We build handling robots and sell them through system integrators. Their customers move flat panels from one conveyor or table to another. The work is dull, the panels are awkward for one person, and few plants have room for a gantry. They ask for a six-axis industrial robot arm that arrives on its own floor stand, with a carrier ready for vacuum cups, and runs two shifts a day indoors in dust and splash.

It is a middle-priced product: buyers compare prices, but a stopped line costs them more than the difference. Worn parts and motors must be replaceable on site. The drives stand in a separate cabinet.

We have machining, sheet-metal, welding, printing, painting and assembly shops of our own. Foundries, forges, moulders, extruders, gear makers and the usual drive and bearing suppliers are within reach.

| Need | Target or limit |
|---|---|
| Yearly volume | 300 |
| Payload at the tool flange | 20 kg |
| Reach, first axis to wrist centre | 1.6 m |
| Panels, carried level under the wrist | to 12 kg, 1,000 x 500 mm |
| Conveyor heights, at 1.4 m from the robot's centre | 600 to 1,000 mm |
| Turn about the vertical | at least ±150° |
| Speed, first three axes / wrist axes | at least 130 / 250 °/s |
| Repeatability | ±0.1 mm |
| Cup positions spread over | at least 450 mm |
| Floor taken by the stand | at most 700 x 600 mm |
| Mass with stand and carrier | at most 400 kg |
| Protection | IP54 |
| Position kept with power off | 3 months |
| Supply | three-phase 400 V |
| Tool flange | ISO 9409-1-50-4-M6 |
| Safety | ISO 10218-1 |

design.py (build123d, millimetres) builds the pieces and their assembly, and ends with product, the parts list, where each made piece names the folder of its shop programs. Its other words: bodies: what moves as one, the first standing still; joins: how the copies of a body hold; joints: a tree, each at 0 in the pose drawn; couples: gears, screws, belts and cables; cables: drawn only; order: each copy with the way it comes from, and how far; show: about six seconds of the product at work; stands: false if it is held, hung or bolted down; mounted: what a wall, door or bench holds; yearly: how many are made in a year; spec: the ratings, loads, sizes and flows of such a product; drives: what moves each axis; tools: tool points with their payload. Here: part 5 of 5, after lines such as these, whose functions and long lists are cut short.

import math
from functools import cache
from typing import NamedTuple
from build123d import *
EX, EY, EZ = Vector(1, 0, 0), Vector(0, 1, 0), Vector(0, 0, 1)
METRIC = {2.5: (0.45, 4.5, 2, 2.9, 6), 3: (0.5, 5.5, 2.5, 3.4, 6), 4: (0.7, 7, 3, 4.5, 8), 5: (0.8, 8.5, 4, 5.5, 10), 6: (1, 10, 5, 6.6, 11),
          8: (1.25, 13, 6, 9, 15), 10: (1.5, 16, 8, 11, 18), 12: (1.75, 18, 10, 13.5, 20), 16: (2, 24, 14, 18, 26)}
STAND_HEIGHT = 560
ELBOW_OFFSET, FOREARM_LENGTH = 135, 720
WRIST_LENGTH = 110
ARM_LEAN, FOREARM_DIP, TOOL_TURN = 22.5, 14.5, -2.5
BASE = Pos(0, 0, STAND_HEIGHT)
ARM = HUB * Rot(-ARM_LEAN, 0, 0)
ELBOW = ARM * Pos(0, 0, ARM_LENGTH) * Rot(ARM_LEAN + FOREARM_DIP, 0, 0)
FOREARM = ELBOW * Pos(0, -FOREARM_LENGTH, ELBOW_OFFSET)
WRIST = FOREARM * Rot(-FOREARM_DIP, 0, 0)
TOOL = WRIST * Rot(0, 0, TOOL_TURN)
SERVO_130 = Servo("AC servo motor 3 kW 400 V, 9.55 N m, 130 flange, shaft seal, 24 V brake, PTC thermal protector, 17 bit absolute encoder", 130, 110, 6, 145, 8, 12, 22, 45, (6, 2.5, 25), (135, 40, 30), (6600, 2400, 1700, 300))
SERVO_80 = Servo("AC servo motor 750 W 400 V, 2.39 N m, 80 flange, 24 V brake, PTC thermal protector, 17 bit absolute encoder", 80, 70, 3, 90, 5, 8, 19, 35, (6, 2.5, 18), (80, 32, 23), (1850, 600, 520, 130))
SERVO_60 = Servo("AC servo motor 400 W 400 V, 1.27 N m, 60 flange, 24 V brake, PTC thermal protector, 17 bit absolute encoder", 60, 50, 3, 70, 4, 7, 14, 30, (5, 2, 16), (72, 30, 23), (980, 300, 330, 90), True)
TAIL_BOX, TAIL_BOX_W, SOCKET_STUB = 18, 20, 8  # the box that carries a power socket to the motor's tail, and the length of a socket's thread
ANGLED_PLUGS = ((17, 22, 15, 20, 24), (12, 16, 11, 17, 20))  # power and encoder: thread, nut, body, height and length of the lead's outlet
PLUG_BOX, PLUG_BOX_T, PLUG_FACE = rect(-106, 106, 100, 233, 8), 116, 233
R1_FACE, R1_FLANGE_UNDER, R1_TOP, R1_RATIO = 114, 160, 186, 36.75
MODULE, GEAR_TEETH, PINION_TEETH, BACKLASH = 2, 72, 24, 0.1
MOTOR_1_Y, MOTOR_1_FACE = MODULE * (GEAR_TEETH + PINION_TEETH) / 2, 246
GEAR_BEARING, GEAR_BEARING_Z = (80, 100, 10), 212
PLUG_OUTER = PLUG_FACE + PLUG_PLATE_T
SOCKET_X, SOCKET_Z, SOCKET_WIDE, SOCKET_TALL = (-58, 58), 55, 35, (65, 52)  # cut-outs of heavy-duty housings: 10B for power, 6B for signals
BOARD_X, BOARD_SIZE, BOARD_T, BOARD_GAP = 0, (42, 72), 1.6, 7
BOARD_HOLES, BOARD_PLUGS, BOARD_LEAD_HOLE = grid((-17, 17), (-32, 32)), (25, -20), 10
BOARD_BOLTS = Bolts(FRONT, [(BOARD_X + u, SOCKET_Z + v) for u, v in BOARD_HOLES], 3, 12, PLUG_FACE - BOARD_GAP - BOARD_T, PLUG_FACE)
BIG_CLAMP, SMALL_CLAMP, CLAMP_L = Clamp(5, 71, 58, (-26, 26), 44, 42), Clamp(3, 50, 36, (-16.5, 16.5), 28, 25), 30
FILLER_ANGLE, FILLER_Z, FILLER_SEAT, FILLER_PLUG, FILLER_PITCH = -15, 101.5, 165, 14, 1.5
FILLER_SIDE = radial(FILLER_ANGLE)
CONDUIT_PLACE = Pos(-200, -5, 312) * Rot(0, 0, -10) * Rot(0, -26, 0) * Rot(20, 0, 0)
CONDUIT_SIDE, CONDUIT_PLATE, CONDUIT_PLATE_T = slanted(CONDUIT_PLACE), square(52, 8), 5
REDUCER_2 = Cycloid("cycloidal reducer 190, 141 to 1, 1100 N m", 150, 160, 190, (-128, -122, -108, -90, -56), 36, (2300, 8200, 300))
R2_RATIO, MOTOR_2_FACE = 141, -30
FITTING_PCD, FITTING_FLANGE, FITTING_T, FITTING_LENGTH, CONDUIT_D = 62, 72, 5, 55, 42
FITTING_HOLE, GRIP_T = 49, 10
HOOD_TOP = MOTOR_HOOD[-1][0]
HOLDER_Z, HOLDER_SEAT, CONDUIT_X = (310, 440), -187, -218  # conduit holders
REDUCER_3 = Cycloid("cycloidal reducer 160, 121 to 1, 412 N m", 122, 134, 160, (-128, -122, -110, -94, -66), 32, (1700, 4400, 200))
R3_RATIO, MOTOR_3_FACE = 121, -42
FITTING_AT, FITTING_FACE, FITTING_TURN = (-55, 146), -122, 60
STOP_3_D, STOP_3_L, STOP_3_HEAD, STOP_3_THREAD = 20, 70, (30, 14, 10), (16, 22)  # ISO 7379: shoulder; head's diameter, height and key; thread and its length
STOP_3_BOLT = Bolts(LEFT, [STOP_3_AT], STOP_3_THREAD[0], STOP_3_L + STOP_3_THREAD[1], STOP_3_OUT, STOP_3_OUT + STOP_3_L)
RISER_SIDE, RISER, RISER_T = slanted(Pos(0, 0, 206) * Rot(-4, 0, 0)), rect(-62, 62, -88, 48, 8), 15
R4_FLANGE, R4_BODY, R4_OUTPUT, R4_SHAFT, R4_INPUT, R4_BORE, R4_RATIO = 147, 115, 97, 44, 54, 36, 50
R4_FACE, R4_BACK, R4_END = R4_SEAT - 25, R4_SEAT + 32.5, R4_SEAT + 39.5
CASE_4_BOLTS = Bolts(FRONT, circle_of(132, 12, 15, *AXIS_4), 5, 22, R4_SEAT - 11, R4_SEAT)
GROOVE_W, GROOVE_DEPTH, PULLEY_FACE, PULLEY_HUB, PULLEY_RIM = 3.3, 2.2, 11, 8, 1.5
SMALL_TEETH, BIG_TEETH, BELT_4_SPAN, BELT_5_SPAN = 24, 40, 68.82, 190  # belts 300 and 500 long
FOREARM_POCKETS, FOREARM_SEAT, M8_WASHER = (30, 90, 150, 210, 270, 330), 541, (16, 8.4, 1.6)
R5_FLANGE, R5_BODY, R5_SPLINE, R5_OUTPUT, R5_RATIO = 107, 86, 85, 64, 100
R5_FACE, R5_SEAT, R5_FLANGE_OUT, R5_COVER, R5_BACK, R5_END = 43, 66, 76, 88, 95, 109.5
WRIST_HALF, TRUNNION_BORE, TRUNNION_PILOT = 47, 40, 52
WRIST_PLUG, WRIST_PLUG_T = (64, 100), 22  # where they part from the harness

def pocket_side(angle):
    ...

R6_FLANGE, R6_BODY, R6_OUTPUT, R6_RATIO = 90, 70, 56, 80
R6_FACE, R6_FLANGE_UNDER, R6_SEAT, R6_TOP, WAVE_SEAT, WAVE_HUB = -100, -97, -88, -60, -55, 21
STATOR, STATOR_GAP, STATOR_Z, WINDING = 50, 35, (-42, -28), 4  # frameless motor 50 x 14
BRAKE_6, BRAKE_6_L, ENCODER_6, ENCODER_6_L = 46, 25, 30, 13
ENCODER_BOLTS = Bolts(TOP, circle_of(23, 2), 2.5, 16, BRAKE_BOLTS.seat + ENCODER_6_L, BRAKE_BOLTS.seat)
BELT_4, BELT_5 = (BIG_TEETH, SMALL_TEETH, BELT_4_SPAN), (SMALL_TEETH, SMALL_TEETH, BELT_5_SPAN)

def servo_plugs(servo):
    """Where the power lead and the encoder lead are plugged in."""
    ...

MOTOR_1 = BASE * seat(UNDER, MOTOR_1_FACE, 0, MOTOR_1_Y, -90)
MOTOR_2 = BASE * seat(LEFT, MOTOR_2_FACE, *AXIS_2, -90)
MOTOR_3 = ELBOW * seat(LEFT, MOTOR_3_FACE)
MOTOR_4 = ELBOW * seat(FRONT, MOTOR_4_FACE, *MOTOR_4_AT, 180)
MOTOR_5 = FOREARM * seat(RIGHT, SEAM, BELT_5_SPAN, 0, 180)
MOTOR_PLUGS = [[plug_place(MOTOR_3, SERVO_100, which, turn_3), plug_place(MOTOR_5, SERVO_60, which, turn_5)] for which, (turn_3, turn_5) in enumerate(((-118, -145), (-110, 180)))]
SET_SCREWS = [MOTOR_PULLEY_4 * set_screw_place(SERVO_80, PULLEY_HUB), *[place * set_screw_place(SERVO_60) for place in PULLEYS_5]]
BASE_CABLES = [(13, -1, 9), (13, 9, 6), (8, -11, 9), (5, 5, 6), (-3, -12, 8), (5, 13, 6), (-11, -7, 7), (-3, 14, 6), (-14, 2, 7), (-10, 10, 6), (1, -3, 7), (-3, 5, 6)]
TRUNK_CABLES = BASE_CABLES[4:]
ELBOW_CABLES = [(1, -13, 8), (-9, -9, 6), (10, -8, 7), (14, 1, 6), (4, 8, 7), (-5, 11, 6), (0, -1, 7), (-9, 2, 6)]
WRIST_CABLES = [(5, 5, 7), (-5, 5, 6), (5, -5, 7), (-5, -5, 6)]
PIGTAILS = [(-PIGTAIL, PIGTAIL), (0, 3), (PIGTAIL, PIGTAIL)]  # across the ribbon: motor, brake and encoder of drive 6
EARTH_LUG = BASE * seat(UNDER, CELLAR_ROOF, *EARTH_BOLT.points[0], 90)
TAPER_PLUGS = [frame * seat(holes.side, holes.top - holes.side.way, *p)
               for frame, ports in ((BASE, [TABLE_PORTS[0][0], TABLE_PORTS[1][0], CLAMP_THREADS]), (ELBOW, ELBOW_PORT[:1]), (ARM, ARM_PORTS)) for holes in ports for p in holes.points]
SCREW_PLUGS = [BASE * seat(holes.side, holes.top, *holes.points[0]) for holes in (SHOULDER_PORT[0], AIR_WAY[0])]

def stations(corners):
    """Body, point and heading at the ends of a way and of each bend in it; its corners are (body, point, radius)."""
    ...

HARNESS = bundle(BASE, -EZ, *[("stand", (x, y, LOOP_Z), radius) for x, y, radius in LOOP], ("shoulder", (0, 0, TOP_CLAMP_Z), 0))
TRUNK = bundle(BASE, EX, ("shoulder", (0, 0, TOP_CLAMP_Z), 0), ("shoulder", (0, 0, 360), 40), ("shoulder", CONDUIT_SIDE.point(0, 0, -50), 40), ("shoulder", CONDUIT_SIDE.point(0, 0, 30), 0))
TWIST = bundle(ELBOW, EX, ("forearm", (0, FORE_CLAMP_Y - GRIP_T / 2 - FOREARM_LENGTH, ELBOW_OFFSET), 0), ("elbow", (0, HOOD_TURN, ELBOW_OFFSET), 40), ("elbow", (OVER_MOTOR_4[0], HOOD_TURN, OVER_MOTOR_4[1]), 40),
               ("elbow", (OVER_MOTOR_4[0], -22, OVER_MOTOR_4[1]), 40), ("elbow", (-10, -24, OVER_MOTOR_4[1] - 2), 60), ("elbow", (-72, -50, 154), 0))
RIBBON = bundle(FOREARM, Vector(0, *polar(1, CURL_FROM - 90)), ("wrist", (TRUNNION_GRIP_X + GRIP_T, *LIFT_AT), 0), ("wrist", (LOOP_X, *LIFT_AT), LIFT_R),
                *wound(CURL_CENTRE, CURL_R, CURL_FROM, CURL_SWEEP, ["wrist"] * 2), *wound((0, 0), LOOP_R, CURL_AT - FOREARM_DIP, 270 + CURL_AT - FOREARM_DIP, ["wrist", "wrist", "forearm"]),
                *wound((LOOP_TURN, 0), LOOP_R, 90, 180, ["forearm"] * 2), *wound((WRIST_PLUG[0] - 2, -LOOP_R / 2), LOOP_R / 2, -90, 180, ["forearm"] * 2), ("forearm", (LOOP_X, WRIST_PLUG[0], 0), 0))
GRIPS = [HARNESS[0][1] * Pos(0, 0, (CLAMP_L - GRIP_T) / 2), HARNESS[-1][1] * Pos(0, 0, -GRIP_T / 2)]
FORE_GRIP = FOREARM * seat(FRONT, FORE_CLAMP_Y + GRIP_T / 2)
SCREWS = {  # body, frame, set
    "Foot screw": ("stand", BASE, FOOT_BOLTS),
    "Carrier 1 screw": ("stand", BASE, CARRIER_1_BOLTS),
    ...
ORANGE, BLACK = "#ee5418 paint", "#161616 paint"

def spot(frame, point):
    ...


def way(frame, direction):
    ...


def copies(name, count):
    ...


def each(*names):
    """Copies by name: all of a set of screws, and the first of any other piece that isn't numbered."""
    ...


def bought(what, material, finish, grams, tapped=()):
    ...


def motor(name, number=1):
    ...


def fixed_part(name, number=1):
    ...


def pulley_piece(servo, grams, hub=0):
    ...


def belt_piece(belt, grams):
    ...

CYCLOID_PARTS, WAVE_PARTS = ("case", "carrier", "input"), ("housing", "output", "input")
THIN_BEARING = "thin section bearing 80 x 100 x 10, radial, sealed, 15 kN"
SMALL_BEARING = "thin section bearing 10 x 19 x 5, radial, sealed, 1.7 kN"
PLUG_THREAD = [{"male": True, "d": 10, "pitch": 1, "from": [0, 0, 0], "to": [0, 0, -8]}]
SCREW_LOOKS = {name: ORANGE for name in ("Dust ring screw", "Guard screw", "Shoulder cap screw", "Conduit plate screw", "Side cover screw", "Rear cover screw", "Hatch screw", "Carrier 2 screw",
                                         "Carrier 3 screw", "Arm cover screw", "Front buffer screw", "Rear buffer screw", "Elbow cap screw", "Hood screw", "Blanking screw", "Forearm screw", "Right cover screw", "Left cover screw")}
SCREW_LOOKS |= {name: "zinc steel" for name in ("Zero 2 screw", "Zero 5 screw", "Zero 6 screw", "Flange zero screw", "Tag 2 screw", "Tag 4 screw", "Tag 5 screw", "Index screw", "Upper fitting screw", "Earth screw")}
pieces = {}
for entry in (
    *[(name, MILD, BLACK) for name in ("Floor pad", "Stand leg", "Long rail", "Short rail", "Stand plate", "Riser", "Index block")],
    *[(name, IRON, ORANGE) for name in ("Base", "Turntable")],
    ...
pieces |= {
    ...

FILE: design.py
    "Thin bearing inner ring": bought(THIN_BEARING, "bearing steel", "ground steel", 62), "Thin bearing outer ring": bought(THIN_BEARING, "bearing steel", "ground steel", 90),
    "Shaft bearing inner ring": bought(SMALL_BEARING, "bearing steel", "ground steel", 3), "Shaft bearing outer ring": bought(SMALL_BEARING, "bearing steel", "ground steel", 3),
    "Motor pulley 4": pulley_piece(SERVO_80, 35, PULLEY_HUB), "Pulley 5": pulley_piece(SERVO_60, 35), "Belt 4": belt_piece(BELT_4, 11), "Belt 5": belt_piece(BELT_5, 18),
    "Set screw": {"bought": "ISO4026 M4x5"},
    "Base dowel": {"bought": "ISO2338 8x40"}, "Shoulder dowel": {"bought": "ISO2338 10x24"}, "Tool dowel": {"bought": "ISO2338 6x14"}, "Hub dowel": {"bought": "ISO2338 6x16"},
    **{name: bought(f"diamond dowel pin {d} m6 x {length}, hardened and ground", "steel", "ground steel", grams) for name, d, length, grams in (
        ("Base diamond pin", 8, 32, 10), ("Shoulder diamond pin", 10, 24, 11), ("Carrier 2 dowel", 10, 24, 11), ("Carrier 3 dowel", 8, 24, 7),
        ("Output 5 dowel", 5, 12, 1.5), ("Hub diamond pin", 6, 16, 3))},
    "Forearm dowel": {"bought": "ISO2338 6x16"},
    "Forearm washer": {"bought": "ISO7089 M8", "finish": ORANGE},
    "Wave generator washer": bought("shaft end washer 3.4 x 12 x 1.5", "steel", "blackened steel", 1.2),
    "Pinion washer": bought("shaft end washer 6.6 x 28 x 3", "steel", "blackened steel", 14),
    "Earth lug": bought("ring cable lug M6, 2.5 mm2, with captive toothed washer", "copper", "tin", 3),
    "Board spacer": bought("spacer sleeve 3.2 x 6 x 7", "PA6", "white plastic", 0.2),
    "Lip seal": bought("rotary shaft seal 45 x 60 x 8, type A, FKM", "rubber FKM", "brown rubber", 18),
    "Shaft seal": bought("rotary shaft seal 10 x 18 x 4, type A, FKM", "rubber FKM", "brown rubber", 1.5),
    "Buffer": bought("polyurethane stop buffer 56 x 60 x 32, 92 Shore A, on a steel plate with a tab", "polyurethane", "black plastic", 230),
    "Elbow buffer": bought("polyurethane stop buffer 76 x 32 x 32, 92 Shore A, cast round a steel bush with a foot, bore 20", "polyurethane", "#e04c18 plastic", 120),
    "Stop screw": bought("shoulder screw ISO7379 20 x 70, M16, class 12.9", "alloy steel", ORANGE, 275,
                         [{"male": True, "d": STOP_3_BOLT.m, "pitch": METRIC[STOP_3_BOLT.m][0], "from": [0, 0, -STOP_3_L], "to": [0, 0, -STOP_3_BOLT.length]}]),
    "Filler plug": bought("taper screw plug DIN906 M14x1.5, steel, with thread sealant, hexagon socket 7", "steel", ORANGE, 10,
                          [{"male": True, "d": FILLER_PLUG, "pitch": FILLER_PITCH, "from": [0, 0, 0], "to": [0, 0, -10]}]),
    **{name: bought(f"pipe clamp DIN 3015, group {size.group}, bore {size.bore}", "PA6", "black plastic", grams) for name, size, grams in (("Harness clamp", BIG_CLAMP, 70), ("Forearm clamp", SMALL_CLAMP, 30))},
    **{name: bought(f"angled circular plug M{plug[0]} x 1, keyed, screened, {contacts}", "zinc", "nickel", grams, [{"male": False, "d": plug[0], "pitch": 1, "from": [0, 0, 0], "to": [0, 0, SOCKET_STUB + 1]}])
       for name, plug, contacts, grams in zip(("Power plug", "Encoder plug"), ANGLED_PLUGS, ("5 contacts 9 A 630 V and earth", "8 contacts 2 A 30 V"), (45, 22))},
    "Wrist plug": bought("keyed plug and socket on a foot, 5 contacts 16 A 60 V, 12 contacts 2 A and screen", "PBT-GF30", "black plastic", 25),
    "Screw plug": bought("screw plug DIN908 M10x1, steel, with captive sealing ring, hexagon socket 5", "steel", ORANGE, 7, PLUG_THREAD),
    "Taper plug": bought("taper screw plug DIN906 M10x1, steel, with thread sealant, hexagon socket 5", "steel", ORANGE, 4, PLUG_THREAD),
    "Conduit fitting": bought("flange fitting for corrugated conduit 36", "PA6", "black plastic", 60),
    **{f"{name} cable grip": bought(f"multi-hole cable grommet {bore} x {GRIP_T}, slit, NBR", "rubber NBR", "black rubber", 10)
       for name, bore in (("Base", BIG_CLAMP.bore), ("Trunk", CONDUIT_D + 1), ("Elbow", CONDUIT_D + 1), ("Forearm", SMALL_CLAMP.bore), ("Trunnion", TRUNNION_BORE))},
    "Loop cable grip": bought("three-hole cable grommet 19 x 8 x 10, slit, NBR", "rubber NBR", "black rubber", 2),
    "Conduit holder": bought("clip for corrugated conduit 36, with a rib that locks in a corrugation", "PA6", "black plastic", 12),
    "Power socket": bought("heavy-duty connector 10B with one locking lever, keyed, modular: 20 contacts 16 A 500 V, 17 contacts 10 A 160 V in a module of their own, and earth", "aluminium", "grey paint", 290),
    "Signal socket": bought("heavy-duty connector 6B with one locking lever, keyed, 50 contacts 4 A 50 V and screen", "aluminium", "grey paint", 200),
    "Battery box": bought("battery box with lid and holder, lithium cell AA 3.6 V 2.4 Ah, not rechargeable, lead with plug", "ABS", "black plastic", 45),
    **{name: {"bought": f"ISO4762 M{bolts.m}x{bolts.length}", "finish": SCREW_LOOKS.get(name, "blackened steel")} for name, (_, _, bolts) in SCREWS.items()},
}

bodies = {
    "stand": each("Base"),
    "shoulder": [*fixed_part("Main motor", 1), *fixed_part("Main motor", 2), *copies("Buffer", 2), *copies("Taper plug", 6), *copies("Screw plug", 2), *each("Shoulder dowel", "Shoulder diamond pin"), *copies("Main motor O-ring", 2),
                 *each("Turntable", "Shoulder", "Shoulder cap", "Guard ring", "Conduit plate", "Side cover", "Rear cover", "Motor hatch", "Conduit fitting-1", "Trunk cable grip", "Dust ring",
                       "Stop pin", "Clamp bracket", "Harness clamp-2", "Base cable grip-2", "Zero tag-1", "Lip seal", "Thin bearing outer ring-1", "Reducer 1 case", "Reducer 1 O-ring", "Reducer 2 case", "Reducer 2 O-ring")],
    "input 1": each("Reducer 1 input", "Centre gear", "Thin bearing inner ring-1"),
    "rotor 1": each("Main motor rotor-1", "Pinion", "Pinion washer"),
    "rotor 2": each("Main motor rotor-2", "Reducer 2 input"),
    "lower arm": [*copies("Conduit holder", 2), *each("Lower arm", "Arm cover", "Zero plate-1", "Reducer 2 carrier", "Reducer 3 carrier", "Carrier O-ring-2", "Carrier 3 O-ring",
                                                        "Load ring 2", "Load ring 3", "Carrier 2 dowel", "Carrier 3 dowel", "Taper plug-8", "Taper plug-9")],
    "elbow": [*fixed_part("Motor 3"), *fixed_part("Motor 4"), *each("Motor 3 O-ring", "Taper plug-7", "Elbow buffer", "Stop screw", "Power plug-1", "Encoder plug-1"),
              *each("Elbow", "Elbow cap", "Elbow hood", "Riser", "Top plate", "Index block", "Conduit fitting-2", "Elbow cable grip", "Reducer 3 case", "Reducer 3 O-ring", "Reducer 4 housing", "Motor plate 4", "Belt 4")],
    "rotor 3": each("Motor 3 rotor", "Reducer 3 input"),
    "input 4": each("Reducer 4 input", "Pulley 4"),
    "rotor 4": each("Motor 4 rotor", "Motor pulley 4", "Set screw-1"),
    "forearm": [*fixed_part("Motor 5"), *copies("Forearm cover", 2), *copies("Forearm washer", 6), *each("Forearm dowel", "Wrist plug", "Zero tag-2", "Zero tag-3"),
                *each("Forearm clamp", "Forearm cable grip", "Loop guide", "Loop cable grip", "Power plug-2", "Encoder plug-2"),
                *each("Forearm", "Transition flange", "Cable tube 4", "Reducer 4 output", "Forked bracket", "Motor plate 5", "Belt 5", "Reducer 5 housing", "Thin bearing outer ring-2")],
    "input 5": each("Reducer 5 input", "Pulley 5-2", "Set screw-3"),
    "rotor 5": each("Motor 5 rotor", "Pulley 5-1", "Set screw-2"),
    "wrist": [*copies("Shaft bearing outer ring", 2), *each("Wrist housing", "Trunnion", "Thin bearing inner ring-2", "Reducer 5 output", "Zero plate-2", "Zero plate-3", "Motor housing",
                                                            "Bearing plate", "Motor 6 stator", "Brake 6 coil", "Encoder 6 head", "Reducer 6 housing", "Load ring 5", "Shaft seal", "Reducer 6 O-ring",
                                                            "Output 5 dowel", "Cable drum", "Trunnion cable grip", "Zero plate-4")],
    "rotor 6": [*copies("Shaft bearing inner ring", 2), *each("Rotor shaft", "Motor 6 rotor", "Brake 6 disc", "Encoder 6 disc", "Reducer 6 wave generator", "Wave generator washer")],
    "tool": each("Tool flange", "Reducer 6 output", "Tool dowel", "Hub dowel", "Hub diamond pin", "Tool shaft", "Tool hub", "Beam"),
}
for name, (body, _, _) in SCREWS.items():
    bodies[body] += each(name)

joins = [
    # MAG fillet welds
    *[[f"Stand leg-{k}", other, "weld"] for k in (1, 2, 3, 4) for other in (f"Floor pad-{k}", "Stand plate-1")],
    *[[f"Long rail-{k + level}", f"Stand leg-{k + far}", "weld"] for k in (1, 2) for level in (0, 2) for far in (0, 2)],
    *[[f"Short rail-{k + level}", f"Stand leg-{2 * k - far}", "weld"] for k in (1, 2) for level in (0, 2) for far in (0, 1)],
    *[[dowel, "Stand plate-1", "press"] for dowel in each("Base dowel", "Base diamond pin")],
    *[[dowel, "Turntable-1", "press"] for dowel in each("Shoulder dowel", "Shoulder diamond pin")],
    *[[*each(a, b), "press"] for a, b in (
        ("Base cable grip-1", "Harness clamp-1"), ("Base cable grip-2", "Harness clamp-2"), ("Trunk cable grip", "Conduit fitting-1"), ("Elbow cable grip", "Conduit fitting-2"),
        ("Forearm cable grip", "Forearm clamp"), ("Trunnion cable grip", "Trunnion"), ("Loop cable grip", "Loop guide"), ("Output 5 dowel", "Wrist housing"),
        ("Tool dowel", "Tool shaft"), ("Hub dowel", "Tool shaft"), ("Hub diamond pin", "Tool shaft"), ("Carrier 2 dowel", "Lower arm"), ("Carrier 3 dowel", "Lower arm"), ("Forearm dowel", "Transition flange"),
        ("Lip seal", "Turntable"), ("Shaft seal", "Bearing plate"), ("Thin bearing inner ring-1", "Centre gear"), ("Thin bearing inner ring-2", "Trunnion"))],
    # retaining compound; drive 6 is changed as one cartridge
    *[[*each(a, b), "glue"] for a, b in (
        ("Motor 6 stator", "Motor housing"), ("Motor 6 rotor", "Rotor shaft"), ("Encoder 6 disc", "Rotor shaft"), ("Bearing plate", "Motor housing"),
        ("Shaft bearing inner ring-1", "Rotor shaft"), ("Shaft bearing inner ring-2", "Rotor shaft"),
        ("Shaft bearing outer ring-1", "Bearing plate"), ("Shaft bearing outer ring-2", "Motor housing"))],
]


def hinge(name, on, moves, frame, point, axis, limits=None, pose=0):
    return {"name": name, "type": "hinge", "on": on, "moves": moves, "at": spot(frame, point), "axis": way(frame, axis), **({"range": [limit - pose for limit in limits]} if limits else {})}


joints = [
    hinge("axis 1", "stand", "shoulder", BASE, (0, 0, R1_FLANGE_UNDER), EZ, (-170, 170)),
    hinge("axis 2", "shoulder", "lower arm", ARM, (REDUCER_2.levels[2], 0, 0), EX, (-95, 150), -ARM_LEAN),
    hinge("axis 3", "lower arm", "elbow", ELBOW, (REDUCER_3.levels[2], 0, 0), EX, (-130, 85), ARM_LEAN + FOREARM_DIP),
    hinge("axis 4", "elbow", "forearm", ELBOW, (0, CASE_4_BOLTS.seat, ELBOW_OFFSET), -EY, (-170, 170)),
    hinge("axis 5", "forearm", "wrist", FOREARM, (0, 0, 0), EX, (-125, 125), 90 - FOREARM_DIP),
    hinge("axis 6", "wrist", "tool", WRIST, (0, 0, R6_FLANGE_UNDER), EZ, (-360, 360), TOOL_TURN),
    hinge("input 1", "shoulder", "input 1", BASE, (0, 0, GEAR_BEARING_Z), EZ),
    hinge("motor 1", "shoulder", "rotor 1", MOTOR_1, (0, 0, 0), -EZ),
    hinge("motor 2", "shoulder", "rotor 2", MOTOR_2, (0, 0, 0), -EZ),
    hinge("motor 3", "elbow", "rotor 3", MOTOR_3, (0, 0, 0), -EZ),
    hinge("input 4", "elbow", "input 4", ELBOW, (0, R4_BACK, ELBOW_OFFSET), -EY),
    hinge("motor 4", "elbow", "rotor 4", MOTOR_4, (0, 0, 0), EZ),
    hinge("input 5", "forearm", "input 5", FOREARM, (R5_BACK, 0, 0), EX),
    hinge("motor 5", "forearm", "rotor 5", MOTOR_5, (0, 0, 0), EZ),
    hinge("motor 6", "wrist", "rotor 6", WRIST, (0, 0, STATOR_Z[0]), EZ),
]
couples = [
    {"follows": "input 1", "drive": "axis 1", "ratio": -R1_RATIO, "between": each("Reducer 1 input", "Reducer 1 carrier"), "unit": True},
    {"follows": "motor 1", "drive": "input 1", "ratio": -GEAR_TEETH / PINION_TEETH, "between": each("Pinion", "Centre gear")},
    {"follows": "motor 2", "drive": "axis 2", "ratio": R2_RATIO, "between": each("Reducer 2 input", "Reducer 2 carrier"), "unit": True},
    {"follows": "motor 3", "drive": "axis 3", "ratio": -R3_RATIO, "between": each("Reducer 3 input", "Reducer 3 carrier"), "unit": True},
    {"follows": "input 4", "drive": "axis 4", "ratio": -R4_RATIO, "between": each("Reducer 4 input", "Reducer 4 output"), "unit": True},
    {"follows": "motor 4", "drive": "input 4", "between": each("Pulley 4", "Motor pulley 4")[::-1], "belt": "Belt 4-1"},
    {"follows": "input 5", "drive": "axis 5", "ratio": -R5_RATIO, "between": each("Reducer 5 input", "Reducer 5 output"), "unit": True},
    {"follows": "motor 5", "drive": "input 5", "between": ["Pulley 5-1", "Pulley 5-2"], "belt": "Belt 5-1"},
    {"follows": "motor 6", "drive": "axis 6", "ratio": -R6_RATIO, "between": each("Reducer 6 wave generator", "Reducer 6 output"), "unit": True},
]
# Each rating is the lesser of the reducer's and of motor x ratio x efficiency (0.8 cycloidal, 0.7 strain wave); peak is three times the motor's torque at most.
drives = [{"joint": f"axis {k + 1}", "by": [f"{name} stator-{number}", f"{name} rotor-{number}"], "rated": rated, "peak": peak, "speed": speed, "brake": True}
          for k, (name, number, rated, peak, speed) in enumerate((("Main motor", 1, 840, 2450, 170), ("Main motor", 2, 1070, 2750, 150), ("Motor 3", 1, 410, 1030, 170),
                                                                  ("Motor 4", 1, 76, 216, 330), ("Motor 5", 1, 67, 157, 300), ("Motor 6", 1, 23, 70, 450)))]


def lead(d, finish, *legs, after=()):
    """A cable along legs (body, frame, corners ...), with each corner rounded to three and a half diameters; after: the stations that come first."""
    corners = [(body, Vector(spot(frame, point)), 3.5 * d) for body, frame, *points in legs for point in points]
    own = stations([(*station[:2], 0) for station in after[-1:]] + corners)[bool(after):] if legs else []
    return {"d": d, "finish": finish, "through": [[body, [round(c, 2) for c in point], [round(c, 4) for c in direction]] for body, point, direction in (*after, *own)]}


def in_bundle(sections, u, v=0):
    return [(body, Vector(spot(place, (u, v, 0))), Vector(way(place, EZ))) for body, place in sections]


def up_axis_1(hole):
    """From its socket in the base to the clamp on the turntable."""
    (u, v, _), which = BASE_CABLES[hole], hole % 2
    pin = (SOCKET_X[which] + 1.2 * (v + (5, -9)[which]), PLUG_FACE - 20, SOCKET_Z - 1.4 * u)
    return [("stand", Vector(spot(BASE, pin)), -EY), *in_bundle(HARNESS, u, v)]


def above_clamp(hole, z):
    return (*BASE_CABLES[hole][:2], z)


def pigtail(which, finish, start, heading):
    across, d = PIGTAILS[which]
    return lead(d, finish, after=[("wrist", Vector(spot(WRIST, start)), Vector(way(WRIST, Vector(heading).normalized()))), *in_bundle(RIBBON, across)])


def from_conduit(hole, to):
    y, z, _ = ELBOW_CABLES[hole]
    return ("elbow", ELBOW, *[(x, FITTING_AT[0] + y, FITTING_AT[1] + z) for x in (FITTING_FACE - 20, to)])


def through_axis_4(which):
    """From the conduit to the clamp in the forearm."""
    (y, z, _), (u, v, _) = ELBOW_CABLES[4 + which], WRIST_CABLES[which]
    grip = [("elbow", Vector(spot(ELBOW, (x, FITTING_AT[0] + y, FITTING_AT[1] + z))), Vector(way(ELBOW, EX))) for x in (FITTING_FACE - 20, FITTING_FACE)]
    return grip + [(body, point, -heading) for body, point, heading in in_bundle(TWIST, u, -v)[::-1]]


def past_motor_5(which, x, z):
    """From that clamp to the left side, behind the motor."""
    (u, v, _), y = WRIST_CABLES[which], BELT_5_SPAN + 42
    return ("forearm", FOREARM, (u, y, v), (x, y, z))


def at_outlet(body, which, number, *standoffs):
    *_, height, outlet = ANGLED_PLUGS[which]
    return (body, MOTOR_PLUGS[which][number], *[(outlet + more, 0, height) for more in (*standoffs, 0)])


def at_plug(body, frame, servo, which, standoff):
    x, y, z = servo_plugs(servo)[which]
    return (body, frame, (x + standoff, y, z), (x, y, z))


POWER, SIGNAL = "orange rubber", "green rubber"
# Rails, all from the cabinet through the two sockets in the base:
#   drives 1 to 5   3 x 400 V from the servo drives; 8.9, 8.9, 4.5, 2.4 and 1.6 A rated, under three times that at peak; 15 contacts of the power socket's 500 V module, 16 A each
#   drive 6         3 x 48 V from its own drive; 5.2 A rated, 15.5 A at peak; 6 contacts of its 160 V module, two of 10 A to a phase
#   earth           from the power socket's frame to the earth screw in the base, and a core in each power lead to its motor's frame
#   brakes          24 V, 3.4 A in all, through two relays in series; each brake has an output of its own and a pair in its motor's power lead;
#                   9 contacts of the 160 V module: six outputs, and a return for each two. Without drive power a key switch and a
#                   hold-to-run button for each axis, on the cabinet, release one brake at a time
#   encoders        5 V, 0.7 A in all, and RS-485 to each drive, with the winding thermistors; signal socket
#   turn counts     3.6 V, 0.6 mA, from the battery box through the battery board; a pair in each encoder lead
# The stop buttons on cabinet and pendant open both contactors in the drives' supply and drop the brake relays.
# Breakers and fuses for all of these are in the cabinet; the cell has its fuse on the battery board.
# Each motor has a power and a signal lead of its own from the sockets on, without a splice. The leads have no jackets: they are loose, finely stranded,
# thin-walled ETFE cores (600 V, 150 C) under a screen and a braided sleeve, which add 1.6 mm, and they bear 360 degrees a metre:
#   motors 1, 2     4 x 1.5 mm2 (2.1 across) and a brake pair of 0.5 (1.35): 7.9 mm, in holes of 9
#   motors 3 to 5   4 x 0.75 mm2 (1.6) and a brake pair: 6.4 mm, in holes of 8 and 7
#   motor 6         4 x 1 mm2 (1.8) and a brake pair: 7 mm; from the wrist plug on, 3 x 0.75 mm2 in 5 mm, and 2 x 0.25 mm2 (0.9) in 3 mm
#   encoders        4 pairs of 0.14 mm2 (0.9): 5.7 mm, in holes of 6; from the wrist plug on, laid up in one layer, 4.6 mm
# The twelve fill 37 % of the tube in axis 1.
# The leads are not drawn inside the conduit, nor the plugs under the hood at which the wrist's leads part for a change of belt 4
cables = [
    lead(9, POWER, ("shoulder", BASE, above_clamp(0, 334), (100, 10, 334), (100, 15, 404), (6, 24, 404), (6, 24, 371)), after=up_axis_1(0)),
    lead(6, SIGNAL, ("shoulder", BASE, above_clamp(1, 380), (0, -2, 436)), ("shoulder", MOTOR_1, servo_plugs(SERVO_130)[1]), after=up_axis_1(1)),
    lead(9, POWER, ("shoulder", BASE, above_clamp(2, 325), (62, -125, 375)), at_plug("shoulder", MOTOR_2, SERVO_130, 0, 35), after=up_axis_1(2)),
    lead(6, SIGNAL, ("shoulder", BASE, above_clamp(3, 350), (50, -90, 400), (50, -125, 462), (118, -140, 462)), at_plug("shoulder", MOTOR_2, SERVO_130, 1, 23), after=up_axis_1(3)),
    *[lead(d, (POWER, SIGNAL)[hole % 2], after=up_axis_1(hole) + in_bundle(TRUNK[1:], u, v)) for hole, (u, v, d) in enumerate(TRUNK_CABLES, 4)],
    lead(8, POWER, (*from_conduit(0, -45), (-22, -10, 100), (-5, 31, 53)), at_outlet("elbow", 0, 0, 36)),
    lead(6, SIGNAL, (*from_conduit(1, -40), (-15, -40, 90), (0, -20, 59)), at_outlet("elbow", 1, 0, 42)),
    lead(7, POWER, (*from_conduit(2, -85), (-70, 10, 116)), at_plug("elbow", MOTOR_4, SERVO_80, 0, 40)),
    lead(6, SIGNAL, (*from_conduit(3, -88), (-80, 72, 122)), at_plug("elbow", MOTOR_4, SERVO_80, 1, 40)),
    lead(7, POWER, past_motor_5(0, -67, 30), at_outlet("forearm", 0, 1, 28), after=through_axis_4(0)),
    lead(6, SIGNAL, past_motor_5(1, -64, 0), at_outlet("forearm", 1, 1), after=through_axis_4(1)),
    *[lead(d, finish, (*past_motor_5(which, -72, z), (-72, WRIST_PLUG[1] + 38, z), (-85, WRIST_PLUG[1] + 14, end), (-85, WRIST_PLUG[1], end)), after=through_axis_4(which))
      for which, d, finish, z, end in ((2, 7, POWER, -33, -4), (3, 6, SIGNAL, -12, 4))],
    pigtail(0, POWER, (-21.5, -2, STATOR_Z[1] + WINDING), (-1, -0.1, 1)), pigtail(1, "grey rubber", (-21, -9, 2), -EX), pigtail(2, SIGNAL, (-ENCODER_6 / 2, 0, ENCODER_BOLTS.seat - 7), -EX),
    lead(2.5, "red rubber", ("stand", BASE, (BOARD_X, PLUG_OUTER, SOCKET_Z), (BOARD_X, 200, SOCKET_Z), (BOARD_X, 200, SOCKET_Z + BOARD_PLUGS[0]), (BOARD_X, BOARD_BOLTS.seat, SOCKET_Z + BOARD_PLUGS[0]))),
    lead(4, "grey rubber", ("stand", BASE, (BOARD_X, BOARD_BOLTS.seat, SOCKET_Z + BOARD_PLUGS[1]), (BOARD_X, 196, SOCKET_Z + BOARD_PLUGS[1]), (SOCKET_X[1] - 13, 196, SOCKET_Z + BOARD_PLUGS[1]), (SOCKET_X[1] - 13, PLUG_FACE - 20, SOCKET_Z + BOARD_PLUGS[1]))),
    # the earth lead lies in a bight, which lets the panel out
    lead(3.6, "yellow rubber", ("stand", BASE, (SOCKET_X[0] - 12, PLUG_FACE - 20, 80), (SOCKET_X[0] - 12, 150, 80), (-105, 110, 20), (-140, 40, 20), (-55, 35, 20), (-45, 130, 30), (-50, 135, 72)),
         ("stand", EARTH_LUG, (62, 0, 16), (38, 0, 2.6), (14, 0, 2.6))),
    # The conduit, from the shoulder up the lower arm and round into the elbow. The clips hold it fast. Below them it is 450 mm long as far as the arm's mouth,
    # which reaches in every pose, and bows out where the way is shorter: to a radius of 85 mm at the very end of the range. It is of the highly flexible
    # polyurethane kind that is sold for robots, and the leads lie loose in it. Its corrugations are not drawn
    {"d": CONDUIT_D, "finish": "black plastic", "through": [[body, spot(frame, point), way(frame, Vector(direction).normalized())] for body, frame, point, direction in (
        ("shoulder", BASE * CONDUIT_PLACE, (0, 0, 30), EZ), ("shoulder", BASE * CONDUIT_PLACE, (0, 0, CONDUIT_PLATE_T + FITTING_LENGTH), EZ),
        ("shoulder", BASE, (-272, -114, 473), (-0.07, -1, 1)), ("lower arm", ARM, (-258, -8, 68), (0.19, 0.04, 1)),
        ("lower arm", ARM, (CONDUIT_X, 0, 228), EZ), ("lower arm", ARM, (CONDUIT_X, 0, 530), EZ),
        ("lower arm", ARM, (-275, -8, 632), (-0.75, -0.2, 0.65)), ("elbow", ELBOW, (-350, -58, 45), (0, 0, 1)),
        ("elbow", ELBOW, (-235, *FITTING_AT), EX), ("elbow", ELBOW, (FITTING_FACE - 20, *FITTING_AT), EX))]},
]


def put(names, frame=None, direction=None, travel=60):
    names = each(names) if isinstance(names, str) and names[0] != "@" else [names] if isinstance(names, str) else names
    return {"put": names, **({"from": way(frame, direction), "travel": travel} if frame else {})}


def fasten(*names):
    return [put(name, SCREWS[name][1], SCREWS[name][2].side.out, SCREWS[name][2].length + 5) for name in names]


def fit(name, screws_name, travel=40):
    """A piece that comes the way its screws do, and then the screws."""
    _, frame, bolts = SCREWS[screws_name]
    return [put(name, frame, bolts.side.out, travel), *fasten(screws_name)]


def slid_in(name, across):
    """Screws that come in from the side, and only then along their axis."""
    _, frame, bolts = SCREWS[name]
    return [{"put": [copy], "path": [way(frame, bolts.side.out * (bolts.length + 2)), way(frame, bolts.side.point(*p, 0).normalized() * across)]} for copy, p in zip(each(name), bolts.points)]


def group(name, *steps):
    return {"group": name, "steps": list(steps)}


def unit(name, parts):
    return each(*[f"{name} {part}" for part in parts])


def bearing(name, number):
    return [f"{name} {part} ring-{number}" for part in ("inner", "outer")]


def laid_on(name):
    """A belt goes on together with its motor's pulley, and is tensioned by sliding the motor plate in its slots"""
    return {"put": each(name), "in_place": "wound"}


order = [
    put(copies("Floor pad", 4)), put(copies("Stand leg", 4), BASE, EZ),
    *[put(copies(rail, 4)[k:k + 2], BASE, EZ, STAND_HEIGHT) for k in (0, 2) for rail in ("Long rail", "Short rail")],
    put("Stand plate", BASE, EZ), put(each("Base dowel", "Base diamond pin"), BASE, EZ, 20),
    group("drive 1", put(motor("Main motor", 1)), put("Main motor O-ring-1", MOTOR_1, EZ), put("Pinion", BASE, -EZ), *fit("Pinion washer", "Pinion screw")),
    group("reducer 1", put(unit("Reducer 1", CYCLOID_PARTS)), put("Reducer 1 O-ring", BASE, EZ, 20), *fit("Centre gear", "Centre gear screw"), put(bearing("Thin bearing", 1), BASE, EZ, 20)),
    group("base", put("Base"), put("Carrier O-ring-1", BASE, EZ, 80)),
    group("cable tube", put("Cable tube 1"), put("Tube O-ring", BASE, EZ, 180)),
    *[group(f"clamp {k}", put(f"Harness clamp-{k}"), put(f"Base cable grip-{k}", place, EZ, 30)) for k, place in enumerate(GRIPS, 1)],
    # the harness is wired into its sockets on the bench, and only then clamped on the shelf
    group("connector panel", put("Connector plate"), *fit(each("Power socket", "Signal socket"), "Socket screw"), put(copies("Board spacer", 4), BASE, -EY),
          *fit("Battery board", "Board screw"), *fit("Battery box", "Battery screw"), put("Clamp shelf", BASE, -EY), *fasten("Shelf screw"), *fit("@clamp 1", "Lower clamp screw", 80)),
    # it goes in through the panel's window, round the cellar and up the tube, while the pedestal lies on the bench
    group("pedestal", put("Turntable"), put("Lip seal", BASE, EZ, 20), put(each("Shoulder dowel", "Shoulder diamond pin"), BASE, EZ, 20), *fit("Stop pin", "Stop pin screw"), *fit("Clamp bracket", "Bracket 1 screw"),
          put("Shoulder", BASE, EZ, 110), *fasten("Shoulder screw"), *fit("@reducer 1", "Case 1 screw", 70), *fit("Dust ring", "Dust ring screw", 70),
          *fit("@base", "Carrier 1 screw", 80), *fit("@cable tube", "Tube 1 screw", 270), *fit("Earth lug", "Earth screw"), *fit("@connector panel", "Connector plate screw", 140),
          *fit("@clamp 2", "Upper clamp screw", 230)),
    put("@pedestal", BASE, EZ), *slid_in("Foot screw", 150), *fit("Stop tongue", "Tongue screw", 90), *fit("@drive 1", "Motor 1 screw", 310),
    group("reducer 2", put(unit("Reducer 2", CYCLOID_PARTS)), put("Reducer 2 O-ring", BASE, EX)),
    group("drive 2", put(motor("Main motor", 2)), put("Main motor O-ring-2", MOTOR_2, EZ)),
    *fit("@reducer 2", "Case 2 screw", 100), *fit("@drive 2", "Motor 2 screw", 210), *fasten("Input 2 screw"), *fit("Guard ring", "Guard screw"), *fit("Zero tag-1", "Tag 2 screw"),
    *fit("Buffer-1", "Front buffer screw"), *fit("Buffer-2", "Rear buffer screw"),
    group("lower arm", put("Lower arm"), put(each("Carrier O-ring-2", "Carrier 3 O-ring", "Carrier 2 dowel", "Carrier 3 dowel"), ARM, EX, 20)),
    put("@lower arm", ARM, -EX, 40), *fit("Load ring 2", "Carrier 2 screw", 60), *fit("Zero plate-1", "Zero 2 screw"), *fit(copies("Conduit holder", 2), "Holder screw", 70),
    group("reducer 3", put(unit("Reducer 3", CYCLOID_PARTS)), put("Reducer 3 O-ring", ELBOW, EX)),
    group("drive 3", put(motor("Motor 3")), put("Motor 3 O-ring", MOTOR_3, EZ)),
    group("reducer 4", put(unit("Reducer 4", WAVE_PARTS)), *fit("Pulley 4", "Pulley 4 screw")),
    group("drive 4", put("Motor plate 4"), *fit(motor("Motor 4"), "Motor 4 screw", 50), put("Motor pulley 4", ELBOW, -EY), put("Set screw-1", SET_SCREWS[0], EZ, 10)),
    group("elbow", put("Elbow"), *fit("@reducer 3", "Case 3 screw", 90), *fit("@drive 3", "Motor 3 screw", 215), *fasten("Input 3 screw"),
          *fit("@reducer 4", "Case 4 screw", 110), *fit("@drive 4", "Plate 4 screw", 160), laid_on("Belt 4"),
          *fit("Transition flange", "Output 4 screw"), put("Forearm dowel", FOREARM, -EY, 20), *fit("Cable tube 4", "Tube 4 screw", 130), put("Riser", ELBOW, RISER_SIDE.out), *fit("Top plate", "Top plate screw"),
          *fasten("Blanking screw")),
    put("@elbow", ELBOW, EX, 50), *fit("Load ring 3", "Carrier 3 screw", 60),
    group("rotor 6", put("Rotor shaft"), put("Motor 6 rotor", WRIST, EZ, 80), put(bearing("Shaft bearing", 1), WRIST, -EZ, 30), put(bearing("Shaft bearing", 2), WRIST, EZ)),
    group("bearing plate", put("Bearing plate"), put("Shaft seal", WRIST, -EZ, 10)),
    group("drive 6", put("Motor housing"), put("Motor 6 stator", WRIST, -EZ, 70), put("@rotor 6", WRIST, -EZ, 120), put("@bearing plate", WRIST, -EZ),
          *fit(each("Brake 6 coil", "Brake 6 disc"), "Brake screw"), *fit(each("Encoder 6 head", "Encoder 6 disc"), "Encoder screw"),
          put("Reducer 6 wave generator", WRIST, -EZ, 30), *fit("Wave generator washer", "Wave generator screw")),
    group("reducer 6", put(unit("Reducer 6", ("housing", "output"))), put("Reducer 6 O-ring", WRIST, EZ, 30)),
    group("trunnion", put("Trunnion"), put(bearing("Thin bearing", 2), FOREARM, EX)),
    group("wrist housing", put("Wrist housing"), put("Output 5 dowel", WRIST, EX, 15)),
    group("drive 5", put("Motor plate 5"), *fit(motor("Motor 5"), "Motor 5 screw"), put("Pulley 5-1", FOREARM, EX), put("Set screw-2", SET_SCREWS[1], EZ, 10)),
    # the wrist housing goes between the forks while both are still open, with 2 mm to spare at its hubs and 0.5 at its dowel
    group("forearm", put("Forearm"), put("@wrist housing", FOREARM, -EY, 140), *fit(unit("Reducer 5", WAVE_PARTS), "Case 5 screw", 50), *fit("Load ring 5", "Output 5 screw", 130),
          *fit("@trunnion", "Trunnion screw"), put("@drive 6", WRIST, -EZ, 120), *fit("@reducer 6", "Case 6 screw"),
          put("Trunnion cable grip", WRIST, -EX, 30), *fit("Cable drum", "Drum screw"), *fit("Wrist plug", "Wrist plug screw"),
          *fit("Tool flange", "Output 6 screw"), put("Pulley 5-2", FOREARM, EX), put("Set screw-3", SET_SCREWS[2], EZ, 10), *fit("@drive 5", "Plate 5 screw", 140), laid_on("Belt 5"),
          *fit("Zero plate-2", "Zero 6 screw"), *fit("Zero plate-3", "Zero 5 screw"), *fit("Zero plate-4", "Flange zero screw"), *fit("Zero tag-2", "Tag 5 screw")),
    put("@forearm", FOREARM, -EY), *[put(f"Forearm washer-{k}", FOREARM, pocket_side(angle).out, 30) for k, angle in enumerate(FOREARM_POCKETS, 1)],
    *slid_in("Forearm screw", 90), *fit("Index block", "Index screw"), *fit("Zero tag-3", "Tag 4 screw"),
    # grease is pressed through each cycloidal reducer from one side until it comes out at the other, and the ports are shut
    *[put(f"Screw plug-{k}", place, EZ, 15) for k, place in enumerate(SCREW_PLUGS, 1)], put("Filler plug", BASE, FILLER_SIDE.out, 40),

    put("Taper plug-1", BASE, EZ, HOOD_TOP - MOTOR_1_FACE + 15), *[put(f"Taper plug-{k}", place, EZ, 15) for k, place in enumerate(TAPER_PLUGS[1:], 2)],
    # the arm's harness is pulled in, and the covers go on with a bead of liquid gasket, which is not drawn
    *fit("Conduit plate", "Conduit plate screw"), *fit("Conduit fitting-1", "Lower fitting screw"), *fit("Conduit fitting-2", "Upper fitting screw"),
    put("Trunk cable grip", BASE, CONDUIT_SIDE.out, 70), put("Elbow cable grip", ELBOW, -EX, 70), put("Elbow buffer", ELBOW, -EX, 70), put("Stop screw", ELBOW, -EX, STOP_3_BOLT.length + 5),
    group("forearm clamp", put("Forearm clamp"), put("Forearm cable grip", FORE_GRIP, EZ, 30)), *fit("@forearm clamp", "Forearm clamp screw", 110),
    *[put(f"{name} plug-{k}", place, EZ, 35) for name, places in zip(("Power", "Encoder"), MOTOR_PLUGS) for k, place in enumerate(places, 1)],
    *fit("Loop guide", "Guide screw"), put("Loop cable grip", FOREARM, -EX, 25),
    *fit("Shoulder cap", "Shoulder cap screw", 70), *fit("Side cover", "Side cover screw"), *fit("Rear cover", "Rear cover screw"), *fit("Motor hatch", "Hatch screw"), *fit("Arm cover", "Arm cover screw"),
    *fit("Elbow cap", "Elbow cap screw"), *fit("Elbow hood", "Hood screw"), *fit("Forearm cover-1", "Right cover screw"), *fit("Forearm cover-2", "Left cover screw"),
    *fit("Forked bracket", "Bracket screw"),
    group("tool shaft", put("Tool shaft"), put("Tool dowel", TOOL, EZ, 20), put(each("Hub dowel", "Hub diamond pin"), TOOL, -EZ, 20)),
    *fit("@tool shaft", "Tool screw"), *fit("Tool hub", "Tool hub screw"), *fit("Beam", "Beam screw"),
]


def reach(turn_1, forward, lift, turn_6, seconds):
    """A move with the tool kept plumb."""
    return {"move": {"axis 1": turn_1, "axis 2": forward, "axis 3": lift, "axis 4": 0, "axis 5": -forward - lift, "axis 6": turn_6}, "seconds": seconds}


product = {
    "name": "Six-axis handling robot, 20 kg, 1.6 m",
    "yearly": 300,
    "pieces": pieces,
    "bodies": bodies,
    "joins": joins,
    "joints": joints,
    "couples": couples,
    "drives": drives,
    "tools": [{"on": "Tool flange-1", "at": spot(TOOL, (0, 0, -WRIST_LENGTH)), "payload_kg": 20}],
    "cables": cables,
    "order": order,
    "show": [reach(-70, 45, -25, 70, 1.4), reach(-70, 62, -22, 70, 0.6), reach(-70, 40, -35, 70, 0.6),
             {"move": {"axis 1": 15, "axis 2": 25, "axis 3": -45, "axis 4": 80, "axis 5": -20, "axis 6": 0}, "seconds": 1.3},
             reach(105, 58, -22, -105, 1.5), reach(0, 0, 0, 0, 1.5)],
    "stands": False,
    "mounted": copies("Floor pad", 4),
    "spec": {"grams": 349000, "volts": 400, "mates": [["Tool flange-1", "PCD 50"]]},
}
